**Background**

A regional plant-protection service lends spraying equipment to smallholders whose plots are too wet, steep or small for a tractor. It wants an agricultural sprayer drone, a quadcopter with a 10 litre tank, and buys by open tender. Offers are measured against the figures below. Local mechanics will do the repairs, so worn or broken parts must be replaceable with common hand tools.

**Goals**

- Carry 10 litres of spray liquid.
- Fly 12 minutes on one charge while emptying the tank.
- Give a full-throttle lift of at least 1.7 times the take-off weight.
- Spray at least 2 L/min in all at 3 bar, through the service's stock of 110-015 flat fan tips (10 mm body, 8 mm across flats, 15 mm flange).
- Be folded, unfolded, refilled and given fresh batteries by one gloved person, without tools or loose parts.

**Constraints**

- Take-off mass at most 25 kg, the limit of the licence class.
- Ready to fly, at most 2.2 m across in any direction, to lift off from the service's trailer deck.
- Folded, at most 850 x 850 mm and 600 mm high, to fit under the trailer's load cover.
- Stand on 60 mm stubble with nothing but the landing gear touching.
- Each arm carries 150 N of lift at its rotor without lasting bend.
- Survive a 4 g landing with a full tank.
- Work in pesticide drift, dust and sun, and be rinsed down daily.
- Volume: 300 a year. It is a middle-priced product: cost matters, but a machine down in the spraying season costs the user more.
- The maker is a drone assembler with its own fitting shop and test field. It buys from local firms for machining, casting, sheet metal, tube, composites, plastics, rubber, springs, coatings and electronics.

# The design

**What a full machine asks of its parts**

I budget 14.4 kg for the machine with its batteries, but my estimate for an aluminium build is 15.6 kg, so I size for 25.6 kg full. Each rotor then hovers at 25.6 x 9.81 / 4 = 63 N. The arm's design load is the 150 N of the brief. A 4 g landing puts 250 N on each of four legs.

**Rotors between the battery and the trailer**

Hover power falls as the propeller grows. I take 737 mm (29 inch) propellers, 600 mm from the centre. They measure 1,200 + 737 = 1,937 mm across, and neighbouring discs clear each other by 111 mm. With 610 mm propellers the mean power would rise from about 2,750 W to 3,320 W, and 12 minutes would take 665 of the 710 Wh on board. With 864 mm propellers and the same clearance, the machine would be over 2.2 m across.

I expect 63 N at 3,000 rpm, so 63 x (4,200/3,000)² = 123 N at full throttle. Torque rises likewise from about 1.9 to 3.7 N m; the motor gives 2.5 continuously and 5 at peak. At 100 rpm/V and 44.4 V it runs at 4,440 rpm unloaded, which leaves little for losses, so the top speed needs a thrust stand.

The motor drives the hub directly on two 6001 bearings. The lower one takes the lift on a shoulder; the upper one slides on a wave spring, so heat cannot jam the pair. Vanes in the bell draw air through the pod, past the speed controller and up through the winding.

**Where ten litres and the packs go**

The tank hangs between the legs, under the centre, so the balance changes little as it empties. The packs could sit on the roof, but there they would cover the satellite antenna and bring their heavy leads to the compass. They lie instead in a tray between body and tank. They lift over its low rear lip and are held by two straps.

**Arms that fold sideways and lock themselves**

Folding the arms down is possible, but an unlocked arm would drop under its own weight, and its nozzle, which reaches 162 mm below the arm, would swing in close to the tank. Each arm therefore folds sideways through 130 degrees. The rotor's axis ends 297 mm from the centreline; with 40 mm to the blade bolt and 45 mm of blade, the folded machine is within 764 mm square.

The hinge, 278 mm from the rotor, sees 150 x 0.278 = 42 N m. Its flanges are 42 mm high and bear at their top edge, so pivot and lock pin together hold 42 / 0.021 = 2 kN, about half each. A screwed collar would have to grow round the pivot, and can be left half tight. I use a sprung taper pin that rides up a ramp and drops in by itself. Its spring, at 0.97 N/mm, gives 5 N home and 11 N pulled. Under 1 kN its 7-degree flank pushes it out with 1,000 x tan 7° = 120 N, which only friction holds; this must be tried wet and shaken, and if the pin creeps, the taper must be slimmer. The pin stays captive in its barrel.

The arm tubes are 35 mm aluminium, with a 1.5 mm wall inboard and 1.2 mm outboard. At the body clamp the bending is 150 x 0.447 = 67 N m, or 53 MPa.

**A body made of two plates**

Each arm root lies in two clamps, 53 mm apart, between two 2 mm plates. The clamps turn 67 N m into forces of 1.3 to 1.4 kN, so the plates are 7075-T6. Carbon laminate would be lighter. I choose aluminium because it takes pressed-in nuts, bends before it breaks, and costs less. The price is mass, and the check shows that it is too high.

**Legs that do not splay**

The legs lean 22 degrees, which gives a skid track of 582 mm. In a 4 g landing a leg without a cross tie would see 250 x 0.159 = 40 N m at its top, 185 MPa in an 18 x 1 mm tube. A brace 305 mm below the plate leaves 9 N m, or 42 MPa. It also carries the pump shelf, low enough for the pump to fill itself from the tank. The skids' foam carries the load 114 mm outside the legs, and 250 x 0.114 = 28.5 N m bends the skid tube to as much as 132 MPa, against a yield of about 240.

**Four tips, fed from below**

A 110-015 tip passes 0.6 L/min at 3 bar. Three give 1.8 L/min, too little, so there are four, one under each motor. The bought diaphragm pump is rated at 3.5 L/min and 0.35 MPa. Each nozzle has an anti-drip valve and a quarter-turn cap that sets the fan's direction.

**Heavy current, spray and folding cables**

Two 12-cell packs of 8 Ah feed a heavy-copper board, each through a 150 A fuse and an anti-spark plug; I expect 133 A each at the peak. Those two fuses alone would let 300 A into a chafed arm lead, which could catch fire, so each arm has its own 70 A fuse on the board. It carries the arm's peak of (2 x 133 - 5) / 4 = 65 A, the 5 A being for pump and electronics. I ask for a make that opens within 1 s at 420 A, six times its rating; the 3.3 mm² lead then takes about 1.4 s to heat from 40 to 200 °C. Plus and minus run side by side to keep their field from the compass. The arm leads lie coiled in the inner tube and pay out as the arm folds. The spray hose hangs in a bow under the hinge. A rubber bung shuts each tube off from the body.

**Processes at 300 machines a year**

- Plates, clamp halves, hangers and hub plates are laser cut; holes that need accuracy are drilled in a jig.
- Hinges and pods, 1,200 a year of each, are milled; their shapes would need costly casting tools and machining afterwards.
- Legs, skids and arms are sawn from drawn tube. For the lighter frame, tubes are rolled from carbon laminate and plates are milled from it.
- Ten tees a machine, 3,000 a year, pay for an injection mould. So do the blades, in glass-filled nylon, because their shape cannot be cut cheaply.
- The tank is rotationally moulded HDPE: a cheap tool and a closed shape, at the price of large radii and an even 3 mm wall. Its brass inserts screw into blind bosses.
- The canopy is vacuum-formed ABS, which radio passes through.

**Building and mending it**

Two leg ladders, the pump shelf and the tank go together first. The wired floor plate is screwed on top. Each arm is finished on the bench, laid in its clamps and plugged in. The top plate, avionics hatch, nozzles, canopy and propellers follow. One arm comes out by removing the canopy, the avionics on their hatch and the top plate, then its two clamp caps, one power plug and one signal lead, and freeing its hose.

**Check against the brief**

- 10 litres: the tank holds them, with about 11 litres under the filler's lip when level, but the 25 kg limit doesn't let them all fly yet.
- 12 minutes: 2,750 W x 0.2 h = 550 of 710 Wh; to be tested.
- Lift of 1.7 times the weight: 4 x 123 / 250 = 1.97 by estimate; to be tested.
- 2 L/min: 2.4 by the tips' rating; pressure at the tips to be tested.
- One gloved person, no tools or loose parts: to be tested. Locks, straps and plugs need no tools. A plain filler cap would come right off; this one hangs on a rubber strap inside the neck. The strap's bar is 54 mm wide and the mouth 44 mm, so it stays in the tank while the cap hangs, and lies loose there and lets the cap turn. The hanging cap pulls with only 0.3 N, but I estimate that a tug of 2 to 3 N can fold the 6 mm rubber bar and draw it out. This is to be tested too; if it slips, the bar must be of stiff plastic. The 12 mm lock knobs are to be tested with gloves.
- 25 kg: missed. A full tank gives about 25.6 kg, so the licence class allows about 9.4 litres. That is the cost of the aluminium frame. At least 0.6 kg must come off, plus whatever the tray's mounts and a stronger lower plate add: plates, arm tubes and the landing gear's tubes have to be reworked in carbon laminate, with glued-in nuts and a glass layer wherever aluminium would corrode against it. At 1.6 instead of 2.7 g/cm³ this saves about 0.8 of their 1.9 kg at the same thickness, at a higher price; only 0.2 kg is then left for those two and the error of my estimate. The thickness of each laminate and the hold of its nuts are still to be worked out, and the first lighter machine must be weighed.
- 2.2 m across: met, 1,937 mm.
- Folded size: met, within 764 mm square and 514 mm high, against 850 and 600 mm.
- Stubble: met by the solid parts; the flow meter is lowest, at 71.5 mm against 60, and stays above 62 mm even with the skids' 8.75 mm foam squashed flat. The flow meter's lead hangs at about 70 mm, but the model has no tie for it yet; it needs one to the shelf.
- 150 N on each arm: missed, and the weakest point. With one rotor pulling and the machine tied down, one estimate puts the lower plate at 350 MPa against a yield of 500. A harsher one has the battery tray yielding from 74 N. The tray therefore needs rubber mounts that keep the plate's bending out of it. How soft they must be depends on how far the plate bends, so the lower plate must first be recalculated in carbon laminate and without the tray's help, and may grow heavier. The first frame must be proof-loaded.
- 4 g landing: to be tested by dropping a full machine.
- Drift and rinsing: the body is sealed, while the pods are open below and drain; to be tested, with dust too, and I claim no IP rating.
- Sun: not shown. Plain ABS turns brittle outdoors, so the canopy needs a UV-stable top layer, and tank and blades need stabilised grades.
- Repair with hand tools: partly met. Arms, legs and blades change with hex keys and spanners, but bearings, hinge bushes and lock barrels need a press. Motors, and outer hinges with their bushes and locks in, must therefore be stocked as ready-built spares, which cost more.
- Price: not costed.

Two more weak spots are mine. A fault too weak to open an arm's fuse quickly can still overheat the lead, so fuse and lead must be tried together on the bench. The blade roots are thick for nylon, so the first mouldings must be cut open and checked for voids.

The model below doesn't have the tray's mounts, the lighter frame, the tie for the flow meter's lead or the sun-proof plastics yet. I won't release it without them.

design.py (build123d, millimetres) builds the pieces and their assembly, and ends with product, the parts list, where each made piece names the folder of its shop programs. Its other words: bodies: what moves as one, the first standing still; joins: how the copies of a body hold; joints: a tree, each at 0 in the pose drawn; stops: copies that meet at the end of a range; springs: their two ends; cables: drawn only; order: each copy with the way it comes from, and how far; show: about six seconds of the product at work; comes_out: pulls right out; yearly: how many are made in a year; spec: the ratings, loads, sizes and flows of such a product; drives: what moves each axis; tools: tool points with their payload; balances: it walks, flies, swims or balances. Part 1 of 4:

FILE: design.py
"""Crop-spraying quadcopter, 10 litres. The skids lie along y, the nose is +y, the four arms lie on the diagonals."""
import functools
import math
from bisect import bisect
from collections import namedtuple

from build123d import *


ARM_Z, ARM_TURNS, ROTOR_R = 438, (45, 135, 225, 315), 600
PLATE_T, DECK_GAP = 2, 48
FLOOR_Z, DECK_Z = ARM_Z - DECK_GAP / 2, ARM_Z + DECK_GAP / 2  # the inner faces of the two plates
BELLY_Z, ROOF_Z = FLOOR_Z - PLATE_T, DECK_Z + PLATE_T  # their outer faces
DECK_INSET, DECK_WINDOW = 5.5, (186, 76)
END_WINDOW = (108, 100, 26)  # in the top plate: where the two stand, and their size
HATCH_W, HATCH_ENDS, HATCH_SCREWS = 70, (-104, 92), [(x, y) for x in (-29, 29) for y in (-74, 74)]
CLINCH_HOLE = 4.2  # for M3 self-clinching nuts and standoffs
SADDLE_R, SADDLE_W, SADDLE_T, SADDLE_GAP, SADDLE_BOLT = (100, 153), 54, 8, 0.6, 22.5
SADDLE_STEP, SADDLE_TOP_SCREW, DOWEL = (18.5, 12), 13.5, (4, 10)  # the cap's clamp screws sit on its steps, under the top plate
SPACER_D, SPACER_FOOT_D, SPACER_FOOT_H, SPACER_X = 8, 14, 9, 64
SPACER_THREAD, CANOPY_RIB, SEAL_STRIP = 8, (3, 11), (4, 2)  # rib: half its width at crest and root
CANOPY_HALF, CANOPY_CORNER, CANOPY_PANEL, CANOPY_STEP, CANOPY_DRAFT = 142, 170, 72, 3, 3
CANOPY_H, CANOPY_CROWN_R, CANOPY_CROWN_Y, CANOPY_EDGE, CANOPY_WALL, CANOPY_SCREW_Z, CANOPY_GAP = 89, 800, -40, 5, 1.6, 5.5, 1.3
CANOPY_FACETS = [((140, 0, 55), 21, 0), ((0, -140, 54), 38, -90), ((0, 140, 55), 42, 90),  # a point, its slope, the way it faces
                 ((118, -118, 53), 56, -45), ((118, 118, 53), 58, 45), ((56, 15, 84), 11, 45)]
CANOPY_WASHER = 0.8
ARCH_R, COLLAR_R, COLLAR_T, COLLAR_PLUG, BOOT_L, BOOT_D = 24, 27, 4, 6, 64, (43, 37)
GROMMETS, GROMMET_D, GROMMET_LEAD = [(-84, -131), (-112, -14), (112, -14)], 10, 4
NOSE_GROMMET, NOSE_LEADS, SIGNAL_D = (42, 134), (-2, 2), 2.5

# ---- Arms, each in its own frame: x outward, y toward the pivot, the origin on the tube's axis
TUBE_D, INNER_WALL, OUTER_WALL, TUBE_ROOT, TUBE_SHORT, HINGE_R = 35, 1.5, 1.2, 92, 0.5, 322  # a tube ends short of its seat: the pin screws place it
SLEEVE_D, SLEEVE_BORE, SLEEVE_FLAT, CABLE_BORE, CABLE_BUSH = 39, 35.1, 20.6, 24, (20, 5)
EAR_W, EAR_DROP, EAR_SCREW_Z, EAR_BLEND, EAR_L, SLIT_W, SLIT_PAST = 13, 28.5, -25, 6.5, 10, 2.5, 7  # the slit runs past the ears
FLANGE_H, FLANGE_Y, INNER_FLANGE, OUTER_FLANGE = 42, 20, 6, 7
INNER_END, INNER_SEAT, INNER_SCREW = -56, -18, -33  # from the joint face
OUTER_END, OUTER_SEAT, OUTER_SCREW = 47, 5, 21
PIVOT_Y, PIVOT_D, PIVOT_BOLT, KNUCKLE_R, KNUCKLE_H, KNUCKLE_PLAY = 26.5, 6, (40, 12), 6, 18, 0.3  # bolt: shoulder, thread
BUSH_D, BUSH_FLANGE, PIVOT_SLEEVE, PIVOT_SPRING = 8, (11.8, 1), 11.5, (12, 5.2, 1.9)
FOLD, HEEL_REACH, KNUCKLE_ROOM = 130, 7.8, 8  # a heel on the middle knuckle lands on a boss of the inner half
CHEEK_Y, CHEEK_T, CHEEK_L, CHEEK_PLAY = 23, 8, 18, 0.3
LOCK_X, LOCK_D, LOCK_TAPER, LOCK_DEPTH, LOCK_RAMP = -11, 7, 7, 5, (6.5, 8)  # a sprung taper pin, and the ramp that it rides up
LOCK_TRAVEL, LOCK_RESERVE, LOCK_GUIDE, LOCK_STEM, LOCK_M = 5.5, 1.2, 7, (4.9, 4), 3  # reserve: how much deeper a worn pin can go
LOCK_SPRING = {"wire": 0.6, "outer": 6.4, "active_coils": 6, "free_length": 17, "fitted_length": 11.5}  # 5 N home, 11 N pulled
BARREL_D, BARREL_FLANGE, BARREL_FLOOR, KNOB_D, KNOB_ROOF = 9, (11, 1), 1.2, 12, 4.5
PIN_PLAY = 0.08  # the pin slides freely though its barrel closes when pressed in
BUNG_FLANGE, BUNG_L, POWER_D, BUNG_POWER, BUNG_SIGNAL = 1.5, 5, 4.5, (5.4, -7), (0, 7)  # where the leads pass it
SLACK_START, SLACK_R, SLACK_PITCH, SLACK_TURNS = 130, 11.5, 68, 2  # the leads lie coiled in the inner tube, and pay out as the arm folds
TIES_R, HOSE_D, MAIN_HOSE_D, HOSE_TURN = (246, 394), 6, 8, 20
BOW_X, BOW_Y, BOW_Z = 42, 14, -31  # the hose hangs in a bow from both ends of the hinge, and swings under the pivot's nut as the arm folds

# ---- Pod and motor, about the rotor's axis, z from the arm's axis
POD_D, POD_BORE, POD_H, POD_STEP, POD_SEAT, POD_END, POD_BLEND = 86, 82.4, 26, -45.5, -47, -92, 5.5
POD_ROOM, POD_BOLT_R, POD_LOBE_R, POD_CABLE, POD_PINS, POD_EAR_L = 81.8, 35, 4, 19, (-62, -78), 20
COVER_T, COVER_SPIGOT, COVER_WELL, COVER_BOSS, COVER_CORE = 2, 1, (64, 1.5), 12, 6.8
AIR_R, AIR_STEP, COVER_AIR, BASE_AIR = 34.5, 20, 8, 7  # cooling air enters by the cover and rises through the base
MOTOR_D, BASE_T, BASE_SPIGOT, BASE_WELL, BASE_TUBE, BASE_SHOULDER, BASE_VENT = 88, 3, 2.5, 60, 36, 40, (25, 8)
BEARING, BEARING_Z, WAVE_SPRING = (12, 28, 8), (13.5, 31.5), (27.5, 21, 0.3, 1.2)  # 6001-2RS; spring: outside, bore, strip, room
STATOR_D, STATOR_H, STATOR_Z, SLOTS, POLES, AIR_GAP = 81, 20, 19, 36, 40, 0.4
BELL_Z, BELL_BORE, CAP_Z, CAP_T, CAP_SPIGOT, PEDESTAL = 17, 85.4, 42.5, 2, 2.5, (42, 7)
FAN_H, FAN_EYE, FAN_SLOT, FAN_VANES = 3, 68, 12, 16  # a radial fan under the bell's closed top
SHAFT_HEAD, SHAFT_FIT, SHAFT_END, SHAFT_THREAD = (15, 3.5), (11.995, 12.04), BEARING_Z[0] + 0.8, 11  # fit: in the bearings, in the bell
RING_D, RING_BORE, SHAFT_WASHER, HUB_SCREW = 16, 12.2, (15, 5.3, 2), 11.5
DISC_Z = CAP_Z + FAN_H
HUB_Z = DISC_Z + CAP_T + PEDESTAL[1]
HUB_T, HUB_TOP_T, HUB_W, HUB_WAIST, HUB_DISC, HUB_POST, BLADE_R = 4, 3, 26, 20, 44, (19, 16, 6), 40  # post: outside, hollow, spigot
ROOT_D, ROOT_T, BLADE_BUSH, BLADE_BOLT, BLADE_WASHER, PROPELLER_D = 30, 6.5, 12, 6, 1.6, 737  # 29 x 11 inch: 63 N at 3000 rpm
BLADE_SCREW, BLADE_BUSH_L, HUB_GAP = (16, 7), 6, ROOT_T + 2 * BLADE_WASHER  # screw: shoulder, thread
BLADE_Z = HUB_Z + HUB_T + BLADE_WASHER + ROOT_T / 2
BLADE_L, BLADE_EDGE, BLADE_CAMBER, BLADE_CONE = PROPELLER_D / 2 - BLADE_R, 0.9, 0.035, 1  # coned up, so that its pull eases the lift's moment on the shank
BLADE_ROWS = [(6, 13.5, 13.5, 0, 6.2), (20, 14, 16, 3, 6.2), (38, 15, 27, 13, 6.2), (58, 15.5, 41, 20, 6), (78, 16.5, 45, 20, 5.3),
              (160, 16, 37, 13, 4), (250, 14, 25, 9, 2.8), (BLADE_L, 11, 13, 7, 1.8)]  # station, nose, tail, pitch, thickness
BLADE_SWING = (-114, 134)  # until the blade meets a hub screw
ROTOR_TURNS, ROTOR_HANDS = (91, 86, 88, 82), (1, -1, 1, -1)  # 1: anticlockwise from above
ESC, BULLET, BULLET_AT = (44, 40, 13), (7, 9, 5, 8), (4, 9)  # supply plugs: sleeve and pin, across and long
PHASE_PLUG, PHASE_Y, PHASE_PITCH, PHASE_VENTS, PHASE_D, PHASE_LOOP_Y = (16, 19, 7.5), -10, 6, (30, 60, 90), 4.5, 7

# ---- Nozzle, about the rotor's axis, z from the valve's axis
STEM_D, STEM_WALL, STEM_SPIGOT, STEM_PIN, NOZZLE_Z = 18, 1, 15.8, 3, -112
NOZZLE_D, NOZZLE_BORE, NOZZLE_TOP, NOZZLE_END, NOZZLE_SPIGOT = 16, 9.5, 20, -36, 11
NOZZLE_RIBS = [(-4, 24), (0, 23), (4, 19)]
LUG, LUG_TOP, DETENT, VALVE_THREAD = (10.2, 5, 3), -28.5, 0.3, 6.5  # the two bayonet lugs: reach, width, height
VALVE_D, VALVE_BORE, VALVE_END, VALVE_SEAT, INLET_X, INLET_D, INLET_Z = 22, 17, -30, (8, 4), -15, 11, 17
INLET_INSERT, FITTING_THREAD = (6, 6), 4  # M5 heat-set insert
CAP_D, CAP_TOP, CAP_H, CAP_WING, TIP_D, TIP_FLATS, TIP_FLANGE, TIP_SEAL = 25, -25, 17.5, 19, 10, 8, (15, 2.5), 1.5

# ---- Landing gear
LEG_D, LEG_WALL, LEG_Y, LEG_LEAN = 18, 1, 64, 22
SKID_X, SKID_L, FOAM_D, FOAM_L, RUNG_Z, BRACE_Y = 291, 512, 35, 156, 107, 14
SKID_Z, FOAM_WALL = FOAM_D / 2, 8.75
TEE_D, TEE_L, TEE_BRANCH, TEE_SCREWS, TEE_EAR, TEE_SLIT = 23, 28, 35, [(-14, 17), (-14, 30)], 10, 1.4
CLAMP_D, CLAMP_BORE, CLAMP_LOBE, CLAMP_EAR, CLAMP_SLIT = 23, 18.1, (11, 14.5, 9), (18.5, 10), 1.6  # lobe: width, screw, depth
SOCKET_L, SOCKET_EAR_L, TANK_CLAMP_L, CLAMP_SCREW_X, CLAMP_DRIFT = 31, 13, 27, 14.8, 2

# ---- Tank and spray line
TANK_TOP, TANK_WALL, TANK_EDGE, TANK_BILGE = 304, 3, 14, 50
TANK_SECTION = [(0, 152), (100, 164), (147, 193), (162, 240), (164, TANK_TOP)]
TANK_PLAN = [(0, -154), (200, -147), (200, 155), (110, 184), (0, 187)]
TANK_BOW = ((0, 187, 255), (0, 0.94, -0.34))  # the slope under the nose
TANK_FLUTE = (159, 22, 30)  # the channel down each side: its floor, half its width at floor and rim
RECESS_Z, RECESS_HALF, RECESS_END, RECESS_LEAN, RECESS_R = 275, 70, -80, 30, 25
NECK_AT, NECK_RISE, NECK_D, NECK_L, FILLER_CAP = (-202, 119, 308), 15, 67, 87, (77, 24)
NECK_HOLE, NECK_MAJOR, NECK_PITCH, NECK_START, NECK_TURNS = 44, 71, 6, -14, 1.5  # the S71 x 6 canister thread
CAP_BAR, CAP_STRAP = (54, 6), (5, 76)  # the cap's tether: each across and long, the bar wider than the neck's hole
SUMP_D, SUMP_Z, SUMP_HOLE = 36, 138, 24
MOUNT_X, MOUNT_FLANGE, HANGER_T, STRAP_Y, STRAP_W = 136, 1.5, 3, 12, 25
MOUNT_D, MOUNT_L, MOUNT_PITCH, MOUNT_PILOT = 9, 12, 2, 7.5
CLAMP_Z = TANK_TOP + MOUNT_FLANGE + HANGER_T
SHELF_T, CLIP_X, CLIP_T, CLIP_SCREW = 2.5, (-160, 25), 8, 13
SHELF_Z = RUNG_Z - LEG_D / 2
PUMP, PUMP_AT, PUMP_PORT, PUMP_SCREWS = (123, 76, 52), (-204, -32), 99, [(x, y) for x in (20, 60) for y in (-16, 16)]
METER_Y, METER_DROP, METER_EAR, TERRAIN_X = 32, 12, 17, -18
SIDE_TEE_X, SIDE_TEE_DROP = 99, 12

# ---- Supply and avionics, all under the canopy or the body
PACK, PACK_Y, PACK_TOP, STRAP_SPREAD, PACK_PAD = (76, 190, 65), 45, 400, 40, (140, 16, 2)
TRAY_T, TRAY_BEND, TRAY_LIPS, TRAY_WEB, POST_AT, POST_D, POST_THREAD = 1.5, 2, (8.5, 20), 56, (85, 86), 8, 9  # lips: rear, front
TRAY_POSTS, PACK_STRAPS = [(s * POST_AT[0], PACK_Y + t * POST_AT[1]) for s in (-1, 1) for t in (-1, 1)], (PACK_Y - STRAP_SPREAD, PACK_Y + STRAP_SPREAD)
PACK_Z, PACK_HALF, TRAY_HALF = PACK_TOP - PACK[2], PACK[0] + PACK_PAD[2] / 2, POST_AT[0] + 7  # two pads part the packs
TRAY_Z = PACK_Z - PACK_PAD[2]
BOARD, BOARD_CORNER, BOARD_T, BOARD_LIFT, BOARD_HOLES = 110, 22, 2, 6, [(x, y) for x in (-20, 20) for y in (-47, 47)]
BOARD_Z, XT90_R, XT30_AT = FLOOR_Z + BOARD_LIFT, 62, [(180, 11), (270, 0)]  # XT30: the way it faces, and how far aside
INLETS, INLET_HOLE, MAIN_D = {"Plus": (43, 3), "Minus": (43, 14)}, 4.8, 6.5  # a pair of 8 AWG leads on each side
XT90, XT30 = (27, 20.8, 10.4), (14, 10.5, 5.5)
XT90_PINS, XT30_PINS = (24.6, 10.9, 3.8), (14.1, 5, 1.9)  # pins: behind the mouth, apart, hole
FUSE_ROWS, ARM_FUSE, FUSE_PIN = (-19.5, -6.5, 6.5, 19.5), (41, 12, 5), 4  # side by side between the arms' sockets; fuse: length, width, height of its terminals
MAIN_PLUG, MAIN_PLUG_D = {"Plus": (127, 34), "Minus": (117, 46)}, 12
HOLDER, HOLDER_AT, HOLDER_STUD = (22, 48, 18), (84, 12), 15  # for a MIDI fuse: M5 studs 30 apart
BRACKET_T, BRACKET_W, BRACKET_Y, BRACKET_DROP, BRACKET_BEND, BRACKET_SCREW = 1.5, 64, 150, 84, 2, (22, 128)
CAMERA_DROP, RADAR_DROP, SENSOR_SCREW = 22, 60, (8, 22)
PAD_T, CONTROLLER, RECEIVER, ANTENNA, POWER_MODULE = 2, (48, 70, 16), (44, 30, 12), (50, 14), (46, 30, 14)
RECEIVER_Y, ANTENNA_Y, POWER_MODULE_Y = 72, -76, -104

PITCH = {3: 0.5, 4: 0.7, 5: 0.8, 6: 1, 8: 1.25}
CLEAR = {3: 3.4, 4: 4.5, 5: 5.5}
ON_BASE = (Align.CENTER, Align.CENTER, Align.MIN)
UP, DOWN, OUT, IN, LEFT, RIGHT = (0, 0, 1), (0, 0, -1), (1, 0, 0), (-1, 0, 0), (0, 1, 0), (0, -1, 0)
Bore = namedtuple("Bore", "at way d depth tap thread ream through", defaults=(0, 0, False, True))


# ---------------------------------------------------------------- features
def sin(a):
    return math.sin(math.radians(a))


def cos(a):
    return math.cos(math.radians(a))


def tan(a):
    return math.tan(math.radians(a))


def polar(r, a, across=0):
    return r * cos(a) - across * sin(a), r * sin(a) + across * cos(a)


def mirrored(points):
    """The right half of an outline, bottom to top, closed by its mirror image."""
    return points + [(-x, y) for x, y in reversed(points) if x]


def moved(points, by):
    """An anticlockwise outline with every side moved inward."""
    out = []
    for a, b, c in zip([points[-1], *points], points, [*points[1:], points[0]]):
        u, v = (Vector(*b) - Vector(*a)).normalized(), (Vector(*c) - Vector(*b)).normalized()
        step = Vector(-u.Y - v.Y, u.X + v.X) * (by / (1 + u.dot(v)))
        out.append((b[0] + step.X, b[1] + step.Y))
    return out


def block(x, y, z, mode=Mode.ADD):
    """A box between two values on each axis."""
    with Locations((min(x), min(y), min(z))):
        Box(*(abs(b - a) for a, b in (x, y, z)), align=Align.MIN, mode=mode)


def rod(at, way, d, length, mode=Mode.ADD):
    with Locations(Plane(at, z_dir=way)):
        Cylinder(d / 2, length, align=ON_BASE, mode=mode)


def bore(at, way, d, length):
    rod(at, way, d, length, Mode.SUBTRACT)


def turned(*points, mode=Mode.ADD):
    """Revolves an outline of (diameter, z) about Z."""
    with BuildSketch(Plane.XZ) as outline:
        Polygon(*[(d / 2, z) for d, z in points], align=None)
    revolve(outline.sketch, Axis.Z, mode=mode)


def tapped(at, way, m, thread, through=False):
    return Bore(at, way, m - PITCH[m], thread + (0 if through else 3 * PITCH[m]), m, thread, through=through)


def drill(holes):
    for h in holes:
        bore(h.at, h.way, h.d, h.depth)
        if h.tap:
            bore(h.at, h.way, h.tap, h.thread)


def pierce(d, points):
    """Round holes in the open sketch."""
    with Locations(*points):
        Circle(d / 2, mode=Mode.SUBTRACT)


def plain_ring(d, inside, length):
    with BuildPart() as ring:
        rod((0, 0, 0), UP, d, length)
        bore((0, 0, 0), UP, inside, length)
    return ring.part


def leg_x(z):
    return SKID_X - (z - SKID_Z) * tan(LEG_LEAN)


def up_leg(z):
    return (z - SKID_Z) / cos(LEG_LEAN)


# ---------------------------------------------------------------- body
SPACER_R = CANOPY_HALF + CANOPY_STEP - CANOPY_WALL - SPACER_FOOT_D / 2
SPACERS = [Rot(0, 0, a) * Pos(SPACER_R, y) for a, ys in ((0, [0]), (180, [0]), (90, [-SPACER_X, SPACER_X]), (270, [-SPACER_X, SPACER_X])) for y in ys]
CANOPY_SCREW = Plane((SPACER_FOOT_D / 2 + CANOPY_WALL - CANOPY_SCREW_Z * tan(CANOPY_DRAFT), 0, CANOPY_SCREW_Z), z_dir=(cos(CANOPY_DRAFT), 0, sin(CANOPY_DRAFT)))
SADDLE_BOLTS, ROOF_SCREWS = ([polar(r, a, s * across) for a in ARM_TURNS for r in SADDLE_R for s in (-1, 1)] for across in (SADDLE_BOLT, SADDLE_TOP_SCREW))
CLAMP_SCREWS = [y + s * CLAMP_LOBE[1] for y in (-LEG_Y, LEG_Y) for s in (-1, 1)]
SOCKET_SCREWS = [(s * (leg_x(BELLY_Z) + CLAMP_DRIFT), y) for s in (1, -1) for y in CLAMP_SCREWS]
BRACKET_SCREWS = [(s * BRACKET_SCREW[0], BRACKET_SCREW[1]) for s in (-1, 1)]
HOLDER_SCREWS = [(s * HOLDER_AT[0], HOLDER_AT[1] + y) for s in (-1, 1) for y in (-HOLDER_STUD, HOLDER_STUD)]
LOWER_PLATE_HOLES, TOP_PLATE_HOLES = ([Bore((x, y, PLATE_T), DOWN, CLINCH_HOLE, PLATE_T) for x, y in places] for places in (BOARD_HOLES + BRACKET_SCREWS, HATCH_SCREWS))


def canopy_plan():
    """The foot of the canopy: a rib on each side, the corner face for the arm, a raised panel at each end."""
    corner, proud = CANOPY_CORNER * math.sqrt(2) - CANOPY_HALF, CANOPY_HALF + CANOPY_STEP
    quarter = [(proud, CANOPY_RIB[0]), (CANOPY_HALF, CANOPY_RIB[1]), (CANOPY_HALF, corner), (corner, CANOPY_HALF), (CANOPY_PANEL + 8, CANOPY_HALF), (CANOPY_PANEL, proud)]
    return mirrored([(x, -y) for x, y in reversed(quarter)] + quarter)


def floor_outline(inset=0):
    with BuildSketch() as outline:
        Polygon(*moved(canopy_plan(), inset), align=None)
        fillet(outline.vertices(), CANOPY_EDGE)
    return outline.sketch


@functools.cache
def canopy_body(inset):
    """The canopy's outside (0) or its inside (the wall), running on below the trim line."""
    with BuildPart() as body:
        for z in (-20, 100):
            with BuildSketch(Plane.XY.offset(z)):
                Polygon(*moved(canopy_plan(), CANOPY_EDGE + z * tan(CANOPY_DRAFT)), align=None)
        loft(ruled=True)
        with Locations(Pos(0, CANOPY_CROWN_Y, CANOPY_H - CANOPY_CROWN_R) * Rot(0, 90, 0)):
            Sphere(CANOPY_CROWN_R - CANOPY_EDGE, mode=Mode.INTERSECT)
        for (x, y, z), slope, way in CANOPY_FACETS:
            for side in (1, -1) if x else (1,):
                facet = Plane((side * x, y, z), z_dir=(side * sin(slope) * cos(way), sin(slope) * sin(way), cos(slope)))
                split(bisect_by=facet.offset(-CANOPY_EDGE), keep=Keep.BOTTOM)
        offset(amount=CANOPY_EDGE - inset)  # rounds every crease
    return body.part


def arch(radius, drop):
    with BuildSketch(Plane.YZ) as outline:
        Circle(radius)
        Rectangle(2 * radius, drop, align=(Align.CENTER, Align.MAX))
    return outline.sketch


def canopy_holes():
    seats = [Plane(place * CANOPY_SCREW.location).offset(1) for place in SPACERS]
    return [Bore(tuple(seat.origin), tuple(-seat.z_dir), CLEAR[3], CANOPY_WALL + 2) for seat in seats]


def make_canopy():
    with BuildPart() as canopy:
        add(canopy_body(0))
        add(canopy_body(CANOPY_WALL), mode=Mode.SUBTRACT)
        split(bisect_by=Plane.XY.offset(CANOPY_GAP))
        for turn in ARM_TURNS:
            extrude(Rot(0, 0, turn) * Pos(CANOPY_CORNER - 8, 0, DECK_GAP / 2) * arch(ARCH_R, DECK_GAP), 12, dir=(cos(turn), sin(turn), 0), mode=Mode.SUBTRACT)
        drill(canopy_holes())
    return canopy.part


def make_lower_plate():
    with BuildPart() as plate:
        with BuildSketch():
            add(floor_outline())
            pierce(CLEAR[4], SADDLE_BOLTS + SOCKET_SCREWS + TRAY_POSTS + SPACERS)
            pierce(CLEAR[3], [*HOLDER_SCREWS, *((s * SIDE_TEE_X, 0) for s in (-1, 1))])
            pierce(GROMMET_D, [*GROMMETS, NOSE_GROMMET])
            pierce(MAIN_PLUG_D, [(s * x, y) for x, y in MAIN_PLUG.values() for s in (-1, 1)])
        extrude(amount=PLATE_T)
        drill(LOWER_PLATE_HOLES)
    return plate.part


def make_top_plate():
    with BuildPart() as plate:
        with BuildSketch():
            add(floor_outline(DECK_INSET))
            pierce(CLEAR[4], ROOF_SCREWS)
            pierce(CLEAR[3], SPACERS)
            with BuildSketch(mode=Mode.SUBTRACT) as opening:  # plugs and fuses are reached, and the power board lifts out, through it
                Polygon(*moved(board_outline(), -3), align=None)
                RectangleRounded(*DECK_WINDOW, 12)
                fillet(opening.vertices().filter_by(lambda v: abs(v.X) < BOARD / 2), 20)
            with GridLocations(0, 2 * END_WINDOW[0], 1, 2):
                RectangleRounded(*END_WINDOW[1:], 12, mode=Mode.SUBTRACT)
        extrude(amount=PLATE_T)
        drill(TOP_PLATE_HOLES)
    return plate.part


def make_hatch():
    """Bridges the top plate's opening, and comes off with the avionics on it."""
    with BuildPart() as hatch:
        with BuildSketch():
            with Locations((0, sum(HATCH_ENDS) / 2)):
                RectangleRounded(HATCH_W, HATCH_ENDS[1] - HATCH_ENDS[0], 10)
            pierce(CLEAR[3], HATCH_SCREWS)
            with Locations((0, -40), (0, 42)):
                SlotOverall(44, 12, mode=Mode.SUBTRACT)
        extrude(amount=PLATE_T)
    return hatch.part


SADDLE_H = DECK_GAP / 2
SADDLE_HOLES = [*(tapped((s * SADDLE_BOLT, SADDLE_H, SADDLE_T / 2), RIGHT, 4, SADDLE_H - SADDLE_GAP / 2, True) for s in (-1, 1)),
                Bore((0, SADDLE_H, SADDLE_T / 2), RIGHT, DOWEL[0] - 0.02, SADDLE_H - TUBE_D / 2 + 0.2, ream=True)]
SADDLE_CAP_HOLES = [hole for s in (-1, 1) for hole in (Bore((s * SADDLE_BOLT, SADDLE_STEP[1], SADDLE_T / 2), RIGHT, CLEAR[4], SADDLE_STEP[1]),
                                                       tapped((s * SADDLE_TOP_SCREW, SADDLE_H, SADDLE_T / 2), RIGHT, 4, 7.2))]


def saddle_half(corners, holes):
    """Half a root clamp; the gap between the two halves lets their screws squeeze the tube."""
    with BuildPart() as saddle:
        with BuildSketch() as outline:
            Polygon(*mirrored([(SADDLE_W / 2, SADDLE_GAP / 2), *corners]), align=None)
            fillet(outline.vertices(), 0.4)
            pierce(TUBE_D, [(0, 0)])
        extrude(amount=SADDLE_T)
        drill(holes)
    return saddle.part


def make_saddle():
    """Screwed to the lower plate from below; a dowel in the inner one places the tube."""
    return saddle_half([(SADDLE_W / 2, SADDLE_H)], SADDLE_HOLES)


def make_saddle_cap():
    """Clamps one arm by itself, and carries the top plate."""
    return saddle_half([(SADDLE_W / 2, SADDLE_STEP[1]), SADDLE_STEP, (SADDLE_STEP[0], SADDLE_H)], SADDLE_CAP_HOLES)


SPACER_HOLES = [tapped(tuple(CANOPY_SCREW.offset(-CANOPY_WALL).origin), tuple(-CANOPY_SCREW.z_dir), 3, SPACER_FOOT_D / 2 - 1.7, True)]


def make_spacer():
    """Parts the two plates; its foot leans as the canopy's skirt does, and takes a canopy screw."""
    with BuildPart() as spacer:
        turned((0, 0), (SPACER_FOOT_D, 0), (SPACER_FOOT_D - 2 * SPACER_FOOT_H * tan(CANOPY_DRAFT), SPACER_FOOT_H), (SPACER_D, SPACER_FOOT_H), (SPACER_D, DECK_GAP), (0, DECK_GAP))
        drill([tapped((0, 0, DECK_GAP), DOWN, 3, SPACER_THREAD), tapped((0, 0, 0), UP, 4, SPACER_THREAD), *SPACER_HOLES])
    return spacer.part


def make_root_collar():
    """Seals the canopy's arch round the tube, and runs out along it as a boot."""
    with BuildPart() as collar:
        extrude(arch(COLLAR_R, DECK_GAP / 2), COLLAR_T, dir=OUT)
        extrude(arch(ARCH_R + 0.3, DECK_GAP / 2), COLLAR_PLUG, dir=IN)
        block((-COLLAR_PLUG, 0), (-COLLAR_R, COLLAR_R), (-COLLAR_R, CANOPY_GAP - DECK_GAP / 2), Mode.SUBTRACT)  # it stands on the canopy's seal
        with Locations(Plane.YZ.offset(COLLAR_T)):
            Cone(BOOT_D[0] / 2, BOOT_D[1] / 2, BOOT_L, align=ON_BASE)
        bore((-COLLAR_PLUG, 0, 0), OUT, TUBE_D - 0.7, COLLAR_PLUG + COLLAR_T + BOOT_L)
    return collar.part


BUNG_LEADS = [(-BUNG_POWER[0], BUNG_POWER[1], POWER_D), (*BUNG_POWER, POWER_D), (*BUNG_SIGNAL, SIGNAL_D)]


def make_root_bung():
    """Threaded on the arm's harness; it shuts the tube, which is wet inside, off from the body."""
    tight = TUBE_D - 2 * INNER_WALL + 0.8
    with BuildPart() as bung:
        turned((0, -BUNG_FLANGE), (TUBE_D, -BUNG_FLANGE), (TUBE_D, 0), (tight, 0), (tight, BUNG_L - 1), (tight - 2, BUNG_L), (tight - 6, BUNG_L), (tight - 7, BUNG_L / 2), (0, BUNG_L / 2))
        for x, y, d in BUNG_LEADS:
            bore((x, y, -BUNG_FLANGE), UP, d - 0.2, BUNG_FLANGE + BUNG_L)
    return bung.part


# ---------------------------------------------------------------- arms
OUTER_ROOT = HINGE_R + OUTER_SEAT + TUBE_SHORT
INNER_TUBE_L, OUTER_TUBE_L = HINGE_R + INNER_SEAT - TUBE_SHORT - TUBE_ROOT, ROTOR_R + POD_SEAT - TUBE_SHORT - OUTER_ROOT


def tube_holes(root, places, ways):
    return [Bore((r - root, 0, -way[2] * TUBE_D / 2), way, 3.2, 2) for r in places for way in ways]


INNER_TUBE_HOLES = [Bore((SADDLE_R[0] - TUBE_ROOT, 0, -TUBE_D / 2), UP, DOWEL[0] + 0.1, 2), *tube_holes(TUBE_ROOT, [HINGE_R + INNER_SCREW], (DOWN, UP))]
OUTER_TUBE_HOLES = [*tube_holes(OUTER_ROOT, [HINGE_R + OUTER_SCREW], (DOWN, UP)), *tube_holes(OUTER_ROOT, [ROTOR_R + x for x in POD_PINS], [DOWN])]


def tube(d, wall, length, holes=()):
    with BuildPart() as piece:
        rod((0, 0, 0), OUT, d, length)
        bore((0, 0, 0), OUT, d - 2 * wall, length)
        drill(holes)
    return piece.part


def make_inner_tube():
    return tube(TUBE_D, INNER_WALL, INNER_TUBE_L, INNER_TUBE_HOLES)


def make_outer_tube():
    return tube(TUBE_D, OUTER_WALL, OUTER_TUBE_L, OUTER_TUBE_HOLES)


def sleeve_section():
    """A clamping sleeve with a ridge on top for its pin screws and a keel for its ears."""
    with BuildSketch(Plane.YZ) as section:
        Circle(SLEEVE_D / 2)
        Rectangle(EAR_W, EAR_DROP, align=(Align.CENTER, Align.MAX))
        fillet(section.vertices().filter_by(lambda v: -SLEEVE_D / 2 < v.Y < -10), EAR_BLEND)
        Polygon(*mirrored([(0, 0), polar(SLEEVE_D / 2 - 0.1, 58), (4, SLEEVE_FLAT)]), align=None)
    return section.sketch


def sleeve(root, end, ear):
    """The sleeve from root to its mouth at end; the keel stays only at the mouth, and is a low rib behind it."""
    way = math.copysign(1, end - root)
    extrude(Pos(root) * sleeve_section(), abs(end - root), dir=(way, 0, 0))
    block((root, end - way * ear), (-SLEEVE_D / 2, SLEEVE_D / 2), (-EAR_DROP, -SLEEVE_FLAT), Mode.SUBTRACT)


def socket(seat, end, ear):
    """The bore for the 35 mm tube, its lead-in and the slit."""
    way = math.copysign(1, end - seat)
    bore((seat, 0, 0), (way, 0, 0), SLEEVE_BORE, abs(end - seat))
    with Locations(Plane((end - way * 0.4, 0, 0), z_dir=(way, 0, 0))):
        Cone(SLEEVE_BORE / 2, SLEEVE_BORE / 2 + 0.4, 0.4, align=ON_BASE, mode=Mode.SUBTRACT)
    with BuildSketch(Plane((end, 0, -EAR_DROP))) as slit:
        SlotOverall(2 * (ear + SLIT_PAST), SLIT_W)
    extrude(slit.sketch, EAR_DROP / 2, dir=UP, mode=Mode.SUBTRACT)


def ear_holes(at, width=EAR_W):
    """Clear through the first ear, tapped through the second."""
    x, z = at
    return [Bore((x, -width / 2, z), LEFT, CLEAR[3], width / 2 - 0.6, through=False), tapped((x, 0, z), LEFT, 3, width / 2, True)]


def pin_hole(x, way=DOWN):
    return tapped((x, 0, -way[2] * SLEEVE_FLAT), way, 3, 3.2, True)


INNER_EAR, OUTER_EAR = INNER_END + EAR_L / 2, OUTER_END - EAR_L / 2
POD_EARS = (POD_END + EAR_L / 2, POD_END + POD_EAR_L - EAR_L / 2)
LOCK_FACE = CHEEK_Y - CHEEK_PLAY
RAMP_Y = -LOCK_FACE - 0.5
HEEL = [(y / tan(180 - FOLD), y) for y in (HEEL_REACH, KNUCKLE_R)]  # tip and root of its face, from the pivot
KNUCKLE_END = KNUCKLE_H / 2 + BUSH_FLANGE[1]
FORK = (-KNUCKLE_END, KNUCKLE_END + KNUCKLE_PLAY)  # the arm is pressed down on the lower lug
PIN_D, PIN_TIP = LOCK_D - PIN_PLAY, -CHEEK_PLAY - LOCK_DEPTH  # the lock's sizes run outward from the cheek's inner face
PIN_NOSE = [(PIN_D - 2 * LOCK_TRAVEL * tan(LOCK_TAPER), PIN_TIP), (PIN_D, PIN_TIP + LOCK_TRAVEL)]
BARREL_ROOM = LOCK_GUIDE + LOCK_SPRING["fitted_length"]
KNOB_SEAT = BARREL_ROOM + BARREL_FLOOR + LOCK_RESERVE
# The pin's hole leans as its flank does, on the side of the joint: the spring wedges the two faces shut
LOCK_HOLE = LOCK_X + PIN_NOSE[0][0] / 2 + LOCK_DEPTH * tan(LOCK_TAPER) - LOCK_D / 2 / cos(LOCK_TAPER)
LOCK_WAY = (-sin(LOCK_TAPER), cos(LOCK_TAPER), 0)
INNER_HINGE_HOLES = [*(pin_hole(INNER_SCREW, way) for way in (DOWN, UP)), *ear_holes((INNER_EAR, EAR_SCREW_Z)),
                     Bore((0, PIVOT_Y, FLANGE_H / 2), DOWN, BUSH_D, FLANGE_H / 2 - FORK[1], ream=True),
                     Bore((0, PIVOT_Y, FORK[0]), DOWN, PIVOT_D + 0.02, FLANGE_H / 2 + FORK[0], ream=True),
                     Bore(tuple(Vector(LOCK_HOLE, -LOCK_FACE, 0) - Vector(LOCK_WAY)), LOCK_WAY, LOCK_D, LOCK_FACE - CABLE_BORE / 2 + 4, ream=True)]
OUTER_HINGE_HOLES = [*(pin_hole(OUTER_SCREW, way) for way in (DOWN, UP)), *ear_holes((OUTER_EAR, EAR_SCREW_Z)),
                     Bore((0, PIVOT_Y, KNUCKLE_H / 2), DOWN, BUSH_D, KNUCKLE_H, ream=True),
                     Bore((LOCK_X, -CHEEK_Y - CHEEK_T, 0), LEFT, BARREL_D, CHEEK_T, ream=True)]
POD_HOLES = [*(pin_hole(x) for x in POD_PINS), *(h for x in POD_EARS for h in ear_holes((x, EAR_SCREW_Z)))]


def make_inner_hinge():
    half = FLANGE_H / 2
    with BuildPart() as hinge:
        sleeve(-INNER_FLANGE, INNER_END, EAR_L)
        block((-INNER_FLANGE, 0), (-LOCK_FACE, PIVOT_Y + KNUCKLE_R), (-half, half))
        rod((0, PIVOT_Y, -half), UP, 2 * KNUCKLE_R, FLANGE_H)
        with BuildSketch(Plane.YZ.offset(INNER_SEAT)):  # two bosses: the lock pin enters one, the heel lands on the other
            Polygon((-LOCK_FACE, -6), (-11, -15.5), (11, -15.5), (PIVOT_Y, -6), (PIVOT_Y, 6), (11, 15.5), (-11, 15.5), (-LOCK_FACE, 6), align=None)
        extrude(amount=-INNER_SEAT - INNER_FLANGE)
        with BuildSketch(Plane.YZ.offset(-KNUCKLE_ROOM)):
            with Locations((FLANGE_Y, FORK[0])):
                RectangleRounded(4 * KNUCKLE_R, FORK[1] - FORK[0], 1.5, align=Align.MIN)
        extrude(amount=KNUCKLE_ROOM + KNUCKLE_R, mode=Mode.SUBTRACT)
        with BuildSketch(Plane.YZ):  # the ramp lifts the pin as the arm shuts
            with Locations((RAMP_Y, 0)):
                SlotCenterToCenter(LOCK_RAMP[1], 2 * LOCK_RAMP[0], rotation=90)
        extrude(amount=0.3 - LOCK_RAMP[0], taper=45, mode=Mode.SUBTRACT)
        socket(INNER_SEAT, INNER_END, EAR_L)
        bore((0, 0, 0), IN, CABLE_BORE, -INNER_SEAT)
        drill(INNER_HINGE_HOLES)
    return hinge.part


def make_outer_hinge():
    half, foot = FLANGE_H / 2, FLANGE_Y - PIVOT_Y
    with BuildPart() as hinge:
        sleeve(OUTER_FLANGE, OUTER_END, EAR_L)
        block((0, OUTER_FLANGE), (-CHEEK_Y - CHEEK_T, FLANGE_Y), (-half, half))
        block((-CHEEK_L, 0), (-CHEEK_Y - CHEEK_T, -CHEEK_Y), (-half, half))
        with BuildSketch(Plane((0, PIVOT_Y, 0))):
            Circle(KNUCKLE_R)
            Polygon((0, foot), (OUTER_FLANGE, foot), (OUTER_FLANGE, HEEL_REACH), *HEEL, (0, KNUCKLE_R), align=None)
        extrude(amount=KNUCKLE_H / 2, both=True)
        socket(OUTER_SEAT, OUTER_END, EAR_L)
        bore((0, 0, 0), OUT, CABLE_BORE, OUTER_SEAT)
        drill(OUTER_HINGE_HOLES)
    return hinge.part


PIN_RELIEF = (LOCK_M - 0.8, 1.5)


def make_lock_pin():
    """Its step lands on the barrel's floor when it is pulled; the knob screws on its end, so it can't be lost."""
    (tip, _), (step, stem), (neck, relief), top = PIN_NOSE[0], LOCK_STEM, PIN_RELIEF, KNOB_SEAT + KNOB_ROOF
    with BuildPart() as pin:
        turned((0, PIN_TIP), (tip - 1.6, PIN_TIP), (tip + 1.6 * tan(LOCK_TAPER), PIN_TIP + 0.8), PIN_NOSE[1], (PIN_D, LOCK_GUIDE), (step, LOCK_GUIDE),
               (step, BARREL_ROOM - LOCK_TRAVEL), (stem, BARREL_ROOM - LOCK_TRAVEL), (stem, KNOB_SEAT), (neck, KNOB_SEAT), (neck, KNOB_SEAT + relief),
               (LOCK_M, KNOB_SEAT + relief), (LOCK_M, top - 0.4), (neck, top), (0, top))
    return pin.part


BARREL_BORE = (LOCK_D - 0.2, LOCK_GUIDE + LOCK_TRAVEL + 1)  # drilled to the floor, and reamed this far
BARREL_LEAD = 0.3  # leads the pin in


def make_lock_barrel():
    (flange, thick), (drilled, reamed), press, hole, top = BARREL_FLANGE, BARREL_BORE, BARREL_D + 0.04, LOCK_STEM[1] + 0.2, BARREL_ROOM + BARREL_FLOOR
    with BuildPart() as barrel:
        turned((LOCK_D + 2 * BARREL_LEAD, 0), (press - 0.6, 0), (press, 0.6), (press, CHEEK_T), (flange, CHEEK_T), (flange, CHEEK_T + thick), (BARREL_D, CHEEK_T + thick), (BARREL_D, top - 0.3),
               (BARREL_D - 0.6, top), (hole, top), (hole, BARREL_ROOM), (drilled, BARREL_ROOM), (drilled, reamed), (LOCK_D, reamed), (LOCK_D, BARREL_LEAD))
    return barrel.part


KNOB_SKIRT, KNOB_BORE = CHEEK_T + BARREL_FLANGE[1] + LOCK_RESERVE, BARREL_D + 0.5


def make_lock_knob():
    """Knurled; its skirt slides over the barrel and keeps the spray out."""
    top = KNOB_SEAT + KNOB_ROOF
    with BuildPart() as knob:
        turned((KNOB_BORE, KNOB_SKIRT), (KNOB_D, KNOB_SKIRT), (KNOB_D, top - 0.6), (KNOB_D - 1.2, top), (LOCK_M, top), (LOCK_M, KNOB_SEAT), (KNOB_BORE, KNOB_SEAT))
    return knob.part


def make_lock_spring():
    return plain_ring(LOCK_SPRING["outer"], LOCK_SPRING["outer"] - 2 * LOCK_SPRING["wire"], LOCK_SPRING["fitted_length"])


# ---------------------------------------------------------------- pod and motor
POD_BOLTS = [polar(POD_BOLT_R, a) for a in (45, 135, 225, 315)]
BASE_VENTS = [polar(BASE_VENT[0], a) for a in range(0, 360, 30)]
AIR_HOLES = [polar(AIR_R, a + k * AIR_STEP) for a in range(0, 360, 90) for k in (-1, 0, 1)]
HUB_SCREWS = [(x, y) for x in (-HUB_SCREW, HUB_SCREW) for y in (-HUB_SCREW, HUB_SCREW)]
POD_TOP = POD_H / 2
COVER_Z = -POD_TOP - COVER_T
ESC_Z = COVER_SPIGOT - POD_TOP - COVER_WELL[1]
BEARING_TOP = BEARING_Z[1] + BEARING[2]
STEM_SCREW_Z = COVER_Z - COVER_BOSS / 2
COVER_HOLES = [*(Bore((x, y, COVER_Z), UP, d, COVER_T + COVER_SPIGOT) for d, places in ((CLEAR[3], POD_BOLTS), (COVER_AIR, AIR_HOLES)) for x, y in places),
               tapped((-STEM_SPIGOT / 2, 0, STEM_SCREW_Z), OUT, 3, (STEM_SPIGOT - COVER_CORE) / 2 + 0.4, True)]
BASE_HOLES = [*(tapped((x, y, POD_TOP + BASE_T), DOWN, 3, BASE_T + BASE_SPIGOT, True) for x, y in POD_BOLTS),
              *(Bore((x, y, POD_TOP + BASE_T), DOWN, BASE_VENT[1], BASE_T) for x, y in BASE_VENTS),
              *(Bore((x, y, POD_TOP + BASE_T), DOWN, BASE_AIR, BASE_T + BASE_SPIGOT) for x, y in AIR_HOLES)]
BELL_CAP_HOLES = [tapped((x, y, HUB_Z), DOWN, 4, HUB_Z - DISC_Z, True) for x, y in HUB_SCREWS]


def make_pod():
    with BuildPart() as pod:
        with BuildSketch(Plane.XY.offset(-POD_TOP)) as plan:
            Circle(POD_D / 2)
            Rectangle(-POD_STEP, SLEEVE_D + 1, align=(Align.MAX, Align.CENTER))
            fillet(plan.vertices().filter_by(lambda v: POD_STEP + 1 < v.X < -10), POD_BLEND)
        extrude(amount=POD_H)
        sleeve(POD_STEP, POD_END, POD_EAR_L)
        with BuildSketch(Plane.XY.offset(-POD_TOP)) as room:
            Circle(POD_ROOM / 2)
            with PolarLocations(POD_BOLT_R + POD_LOBE_R, 4, 45):
                SlotCenterToCenter(2 * POD_LOBE_R, 2 * POD_LOBE_R, mode=Mode.SUBTRACT)
            fillet(room.vertices().filter_by(lambda v: math.hypot(v.X, v.Y) > POD_ROOM / 2 - 0.1 and abs(v.Y) > 1), 4.2)
        extrude(amount=POD_H, mode=Mode.SUBTRACT)
        bore((0, 0, POD_TOP), DOWN, POD_BORE, BASE_SPIGOT)
        bore((0, 0, -POD_TOP), UP, POD_BORE, COVER_SPIGOT)
        socket(POD_SEAT, POD_END, POD_EAR_L)
        bore((POD_SEAT, 0, 0), OUT, POD_CABLE, 12)
        drill([*POD_HOLES, *(Bore((x, y, POD_TOP), DOWN, CLEAR[3], POD_H) for x, y in POD_BOLTS)])
    return pod.part


def make_pod_cover():
    """Carries and cools the speed controller; its holes let air in and water out, and its boss clocks the nozzle stem."""
    spigot, top, boss = POD_BORE - 0.15, COVER_SPIGOT - POD_TOP, COVER_Z - COVER_BOSS
    with BuildPart() as cover:
        turned((COVER_CORE, boss), (STEM_SPIGOT - 1, boss), (STEM_SPIGOT, boss + 0.5), (STEM_SPIGOT, COVER_Z), (POD_D - 3, COVER_Z), (POD_D, COVER_Z + 1.5), (POD_D, -POD_TOP),
               (spigot, -POD_TOP), (spigot, top - 0.3), (spigot - 0.6, top), (COVER_WELL[0], top), (COVER_WELL[0], ESC_Z), (COVER_CORE, ESC_Z))
        drill(COVER_HOLES)
    return cover.part


SPRING_SEAT = BEARING_Z[1] - WAVE_SPRING[3]


def make_motor_base():
    """The lower bearing is pressed against the shoulder that takes the lift; the upper one slides on a wave spring."""
    spigot, low, top, post = POD_BORE - 0.15, POD_TOP - BASE_SPIGOT, POD_TOP + BASE_T, BASE_TUBE - 0.05
    seat, slide, waist = BEARING[1] - 0.02, BEARING[1] + 0.02, BEARING[1] - 4
    with BuildPart() as base:
        turned((BASE_WELL, low), (spigot - 1, low), (spigot, low + 0.5), (spigot, POD_TOP), (MOTOR_D, POD_TOP), (MOTOR_D, top), (BASE_SHOULDER, top),
               (BASE_SHOULDER, STATOR_Z), (post, STATOR_Z), (post, BEARING_TOP - 0.5), (post - 1, BEARING_TOP),
               (slide + 0.8, BEARING_TOP), (slide, BEARING_TOP - 0.4), (slide, SPRING_SEAT), (waist, SPRING_SEAT), (waist, BEARING_Z[0] + BEARING[2]),
               (seat, BEARING_Z[0] + BEARING[2]), (seat, BEARING_Z[0] + 0.4), (seat + 0.8, BEARING_Z[0]), (BASE_WELL, BEARING_Z[0]))
        drill(BASE_HOLES)
    return base.part


def bell_cap_blank():
    spigot, low, top, seat = BELL_BORE - 0.04, CAP_Z - CAP_SPIGOT, DISC_Z + CAP_T, BEARING[0]
    with BuildPart() as cap:
        turned((spigot - 3.5, low), (spigot - 0.6, low), (spigot, low + 0.5), (spigot, CAP_Z), (MOTOR_D, CAP_Z), (MOTOR_D, top - 1.3), (MOTOR_D - 2.6, top),
               (PEDESTAL[0], top), (PEDESTAL[0], HUB_Z), (seat, HUB_Z), (seat, DISC_Z), (FAN_EYE, DISC_Z), (FAN_EYE, CAP_Z), (spigot - 3.5, CAP_Z))
    return cap.part


def make_bell_cap():
    """Slots through its rim leave the vanes of a fan, which draws air up through the pod and the winding, whichever way it turns."""
    with BuildPart() as cap:
        add(bell_cap_blank())
        with BuildSketch(Plane.XY.offset(DISC_Z)):
            with PolarLocations(MOTOR_D / 2, FAN_VANES):
                Rectangle(MOTOR_D - FAN_EYE + 4, FAN_SLOT)
        extrude(amount=-FAN_H - CAP_SPIGOT, mode=Mode.SUBTRACT)
        drill(BELL_CAP_HOLES)
    return cap.part

def make_bell_ring():
    """The steel ring behind the magnets."""
    with BuildPart() as ring:
        turned((BELL_BORE, BELL_Z), (MOTOR_D, BELL_Z), (MOTOR_D, CAP_Z), (BELL_BORE + 0.6, CAP_Z), (BELL_BORE, CAP_Z - 0.3))
    return ring.part


def make_rotor_shaft():
    """Its head takes the lift from the bell and centres the hub."""
    (run, press), (head, high), end = SHAFT_FIT, SHAFT_HEAD, SHAFT_END
    with BuildPart() as shaft:
        turned((0, end), (run - 1, end), (run, end + 0.5), (run, DISC_Z - 1), (press, DISC_Z - 0.5), (press, HUB_Z), (head, HUB_Z),
               (head, HUB_Z + high - 0.5), (head - 1, HUB_Z + high), (0, HUB_Z + high))
        drill([tapped((0, 0, end), UP, 5, SHAFT_THREAD)])
    return shaft.part


def make_bearing_spacer():
    return plain_ring(RING_D, RING_BORE, BEARING_Z[1] - BEARING_Z[0] - BEARING[2])


def make_rotor_shim():
    return plain_ring(RING_D, RING_BORE, DISC_Z - BEARING_TOP)


def hub_outline():
    with BuildSketch() as outline:
        Rectangle(2 * BLADE_R, HUB_WAIST)
        with Locations((-BLADE_R, 0), (BLADE_R, 0)):
            Circle(HUB_W / 2)
    return outline.sketch


HUB_HOLES = [Bore((x, 0, HUB_T), DOWN, d + 0.05, HUB_T, ream=True) for x, d in ((-BLADE_R, BLADE_BOLT), (BLADE_R, BLADE_BOLT), (0, SHAFT_HEAD[0]))]
HUB_TOP_HOLES = [Bore((x, 0, HUB_TOP_T), DOWN, d, HUB_TOP_T, ream=True) for x, d in ((-BLADE_R, BLADE_BOLT + 0.05), (BLADE_R, BLADE_BOLT + 0.05), (0, HUB_POST[2]))]


def make_hub_plate():
    with BuildPart() as hub:
        with BuildSketch():
            add(hub_outline())
            RectangleRounded(HUB_DISC - 9, HUB_DISC - 9, 6)
            pierce(CLEAR[4], HUB_SCREWS)
        extrude(amount=HUB_T)
        drill(HUB_HOLES)
    return hub.part


def make_hub_top():
    with BuildPart() as hub:
        with BuildSketch():
            add(hub_outline())
            with GridLocations(34, 9, 2, 2):
                SlotOverall(22, 4, mode=Mode.SUBTRACT)
        extrude(amount=HUB_TOP_T)
        drill(HUB_TOP_HOLES)
    return hub.part


HUB_POST_CORE, HUB_POST_ROOF = 3.5, 1.6


def make_hub_post():
    """Pressed into the upper plate; it stands over the shaft's head, just clear of the lower plate."""
    (d, hollow, spigot), low = HUB_POST, 0.2 - HUB_GAP
    with BuildPart() as post:
        turned((hollow, low), (d, low), (d, 0), (spigot + 0.04, 0), (spigot + 0.04, HUB_TOP_T - 0.4), (spigot - 0.4, HUB_TOP_T), (HUB_POST_CORE, HUB_TOP_T),
               (HUB_POST_CORE, -HUB_POST_ROOF), (hollow, -HUB_POST_ROOF))
    return post.part


def blade_row(x):
    """The blade's sizes at a station, on smooth curves through its rows that never overshoot."""
    rows = BLADE_ROWS
    rates = [[(v - u) / (b[0] - a[0]) for u, v in zip(a, b)] for a, b in zip(rows, rows[1:])]
    slopes = [rates[0], *([2 * p * q / (p + q) if p * q > 0 else 0 for p, q in zip(a, b)] for a, b in zip(rates, rates[1:])), rates[-1]]
    k = min(bisect([r[0] for r in rows], x), len(rows) - 1) - 1
    h = rows[k + 1][0] - rows[k][0]
    t = (x - rows[k][0]) / h
    return [(1 + 2 * t) * (1 - t) ** 2 * a + t * (1 - t) ** 2 * h * p + t * t * (3 - 2 * t) * b + t * t * (t - 1) * h * q
            for a, b, p, q in zip(rows[k], rows[k + 1], slopes[k], slopes[k + 1])]


def aerofoils(hand):
    """Back and face of each section, from nose to tail; the shank is oval."""
    first, count = BLADE_ROWS[0][0], 30
    for k in range(count + 1):
        x, nose, tail, pitch, thick = blade_row(min(first + (BLADE_L - first) * k / count, BLADE_L))
        foil = min((x - first) / 50, 1)
        back, face = [], []
        for i in range(11):
            u = (1 - cos(i * 15)) / (1 - cos(150))
            y = nose - u * (nose + tail)
            middle = max(x - ROOT_D / 2, 0) * tan(BLADE_CONE) + y * tan(pitch) + foil * BLADE_CAMBER * (nose + tail) * 4 * u * (1 - u)
            full = foil * 2.6 * math.sqrt(u) * (1 - u) + (1 - foil) * 2 * math.sqrt(u * max(1 - u, 0))
            half = (BLADE_EDGE * math.sqrt(u) + (thick - BLADE_EDGE * 0.6) * full) / 2
            back.append((x, hand * y, middle + half))
            face.append((x, hand * y, middle - half))
        yield back, face


def skin(points):
    return Edge.make_spline([Vector(p) for p in points], parameters=list(range(len(points))))


def blade(hand):
    sections = [Face(Wire([skin(back), Edge.make_line(back[-1], face[-1]), skin(face[::-1])])) for back, face in aerofoils(hand)]
    with BuildPart() as piece:
        loft(sections)
        add(blade_root())
    return piece.part


def blade_root():
    """The eye takes a metal bush. At 4200 rpm the blade pulls 2.1 kN: 51 MPa at the eye's edge and 40 in the shank; in hover 26 and 25."""
    with BuildPart() as root:
        turned((BLADE_BUSH, -ROOT_T / 2), (ROOT_D - 0.4, -ROOT_T / 2), (ROOT_D, 0), (ROOT_D - 0.4, ROOT_T / 2), (BLADE_BUSH, ROOT_T / 2))
    return root.part


def make_blade_ccw():
    return blade(1)


def make_blade_cw():
    return blade(-1)


# ---------------------------------------------------------------- nozzle
STEM_END, PIN_Z = NOZZLE_Z + NOZZLE_TOP, NOZZLE_TOP + NOZZLE_SPIGOT / 2
STEM_L = COVER_Z - STEM_END
TIP_Z = NOZZLE_END - TIP_SEAL - TIP_FLANGE[1]
STEM_HOLES = [Bore((-STEM_D / 2, 0, STEM_SCREW_Z - STEM_END), OUT, 3.2, 2), Bore((0, -STEM_D / 2, PIN_Z - NOZZLE_TOP), LEFT, STEM_PIN, STEM_D)]
NOZZLE_HOLES = [Bore((0, -STEM_SPIGOT / 2, PIN_Z), LEFT, STEM_PIN, STEM_SPIGOT)]


def make_nozzle_stem():
    """A cross screw at the top and a spring pin at the foot keep the valve and the hose inlet facing inboard."""
    with BuildPart() as stem:
        add(plain_ring(STEM_D, STEM_D - 2 * STEM_WALL, STEM_L))
        drill(STEM_HOLES)
    return stem.part


def nozzle_cores():
    """The four rooms in the nozzle body, by the way each opens: inlet and lightening core, valve chamber with its seat, outlet."""
    with BuildPart() as top:
        turned((0, 7), (NOZZLE_BORE - 1.6, 7), (NOZZLE_BORE - 0.8, NOZZLE_TOP + NOZZLE_SPIGOT), (0, NOZZLE_TOP + NOZZLE_SPIGOT))
        rod((INLET_X, 0, INLET_Z), DOWN, 3.8, INLET_Z - 7)
        rod((INLET_X, 0, INLET_Z), DOWN, INLET_INSERT[0], INLET_INSERT[1] + 1)
    with BuildPart() as side:
        with Locations(Plane((VALVE_END, 0, 0), z_dir=OUT)):
            Cone(VALVE_BORE / 2, VALVE_BORE / 2 - 0.3, -VALVE_END - NOZZLE_D / 2 - 1, align=ON_BASE)
        with Locations(Plane((VALVE_END + 0.8, 0, 0), z_dir=OUT)):
            Cone(VALVE_SEAT[0] / 2 - 0.3, VALVE_SEAT[0] / 2, -VALVE_END - NOZZLE_D / 2, align=ON_BASE, mode=Mode.SUBTRACT)
        with Locations(Plane((VALVE_END, 0, 0), z_dir=OUT)):
            Cone(VALVE_SEAT[1] / 2 + 0.2, VALVE_SEAT[1] / 2 - 0.2, -VALVE_END - 2, align=ON_BASE)
    with BuildPart() as bottom:
        turned((0, NOZZLE_END), (NOZZLE_BORE + 0.6, NOZZLE_END), (NOZZLE_BORE - 0.4, 4), (0, 4))
    return {"+Z": top.part, "-X": side.part, "-Z": bottom.part}


def nozzle_moulding():
    (reach, wide, high), top = LUG, NOZZLE_TOP + NOZZLE_SPIGOT
    with BuildPart() as body:
        turned((0, NOZZLE_END), (NOZZLE_D - 0.8, NOZZLE_END), (NOZZLE_D, NOZZLE_END + 0.8), (NOZZLE_D, NOZZLE_TOP - 2), (STEM_D, NOZZLE_TOP - 1.2), (STEM_D, NOZZLE_TOP),
               (STEM_SPIGOT, NOZZLE_TOP), (STEM_SPIGOT, top - 0.6), (STEM_SPIGOT - 1.2, top), (0, top))
        with BuildSketch(Plane.XY.offset(LUG_TOP)):
            Circle(reach)
            Rectangle(2 * reach, wide, mode=Mode.INTERSECT)
        extrude(amount=-high)
        rod((VALVE_END, 0, 0), OUT, VALVE_D, -VALVE_END - NOZZLE_D / 2 + 1.5)
        rod((VALVE_END, 0, 0), OUT, NOZZLE_D - 3, -VALVE_END)
        for x, d in NOZZLE_RIBS:
            rod((x - 0.9, 0, 0), OUT, d, 1.8)
        rod((INLET_X, 0, 0), UP, INLET_D, INLET_Z)
        for core in nozzle_cores().values():
            add(core, mode=Mode.SUBTRACT)
    return body.part


def make_nozzle_body():
    """Liquid enters the ring chamber, lifts the diaphragm off the seat and leaves downward. The valve's thread is M22 x 1."""
    with BuildPart() as body:
        add(nozzle_moulding())
        drill(NOZZLE_HOLES)
    return body.part


def bayonet_ways():
    """Each lug enters beside a wing and turns a quarter under its ledge, past a detent; the ways are open below, to be moulded."""
    (reach, wide, _), low = LUG, CAP_TOP - CAP_H
    half, far = wide / 2 + 0.4, reach + 1
    with BuildPart() as ways:
        for turn in (0, 180):
            for corner, top in (((far, -half), LUG_TOP), ((half + 0.2, 0), CAP_TOP)):
                with BuildSketch(Plane.XY.offset(low).rotated((0, 0, turn))):
                    Circle(reach + 0.45)
                    Circle(TIP_FLANGE[0] / 2 + 0.1, mode=Mode.SUBTRACT)
                    Polygon((-half - 0.2, corner[1]), corner, (corner[0], far), (-half - 0.2, far), align=None, mode=Mode.INTERSECT)
                extrude(amount=top - low, taper=0.7)
            bore((*polar(0, turn, wide / 2 + 0.7), LUG_TOP + 0.8 - DETENT), (cos(turn), 0, 0), 1.6, far)
    return ways.part
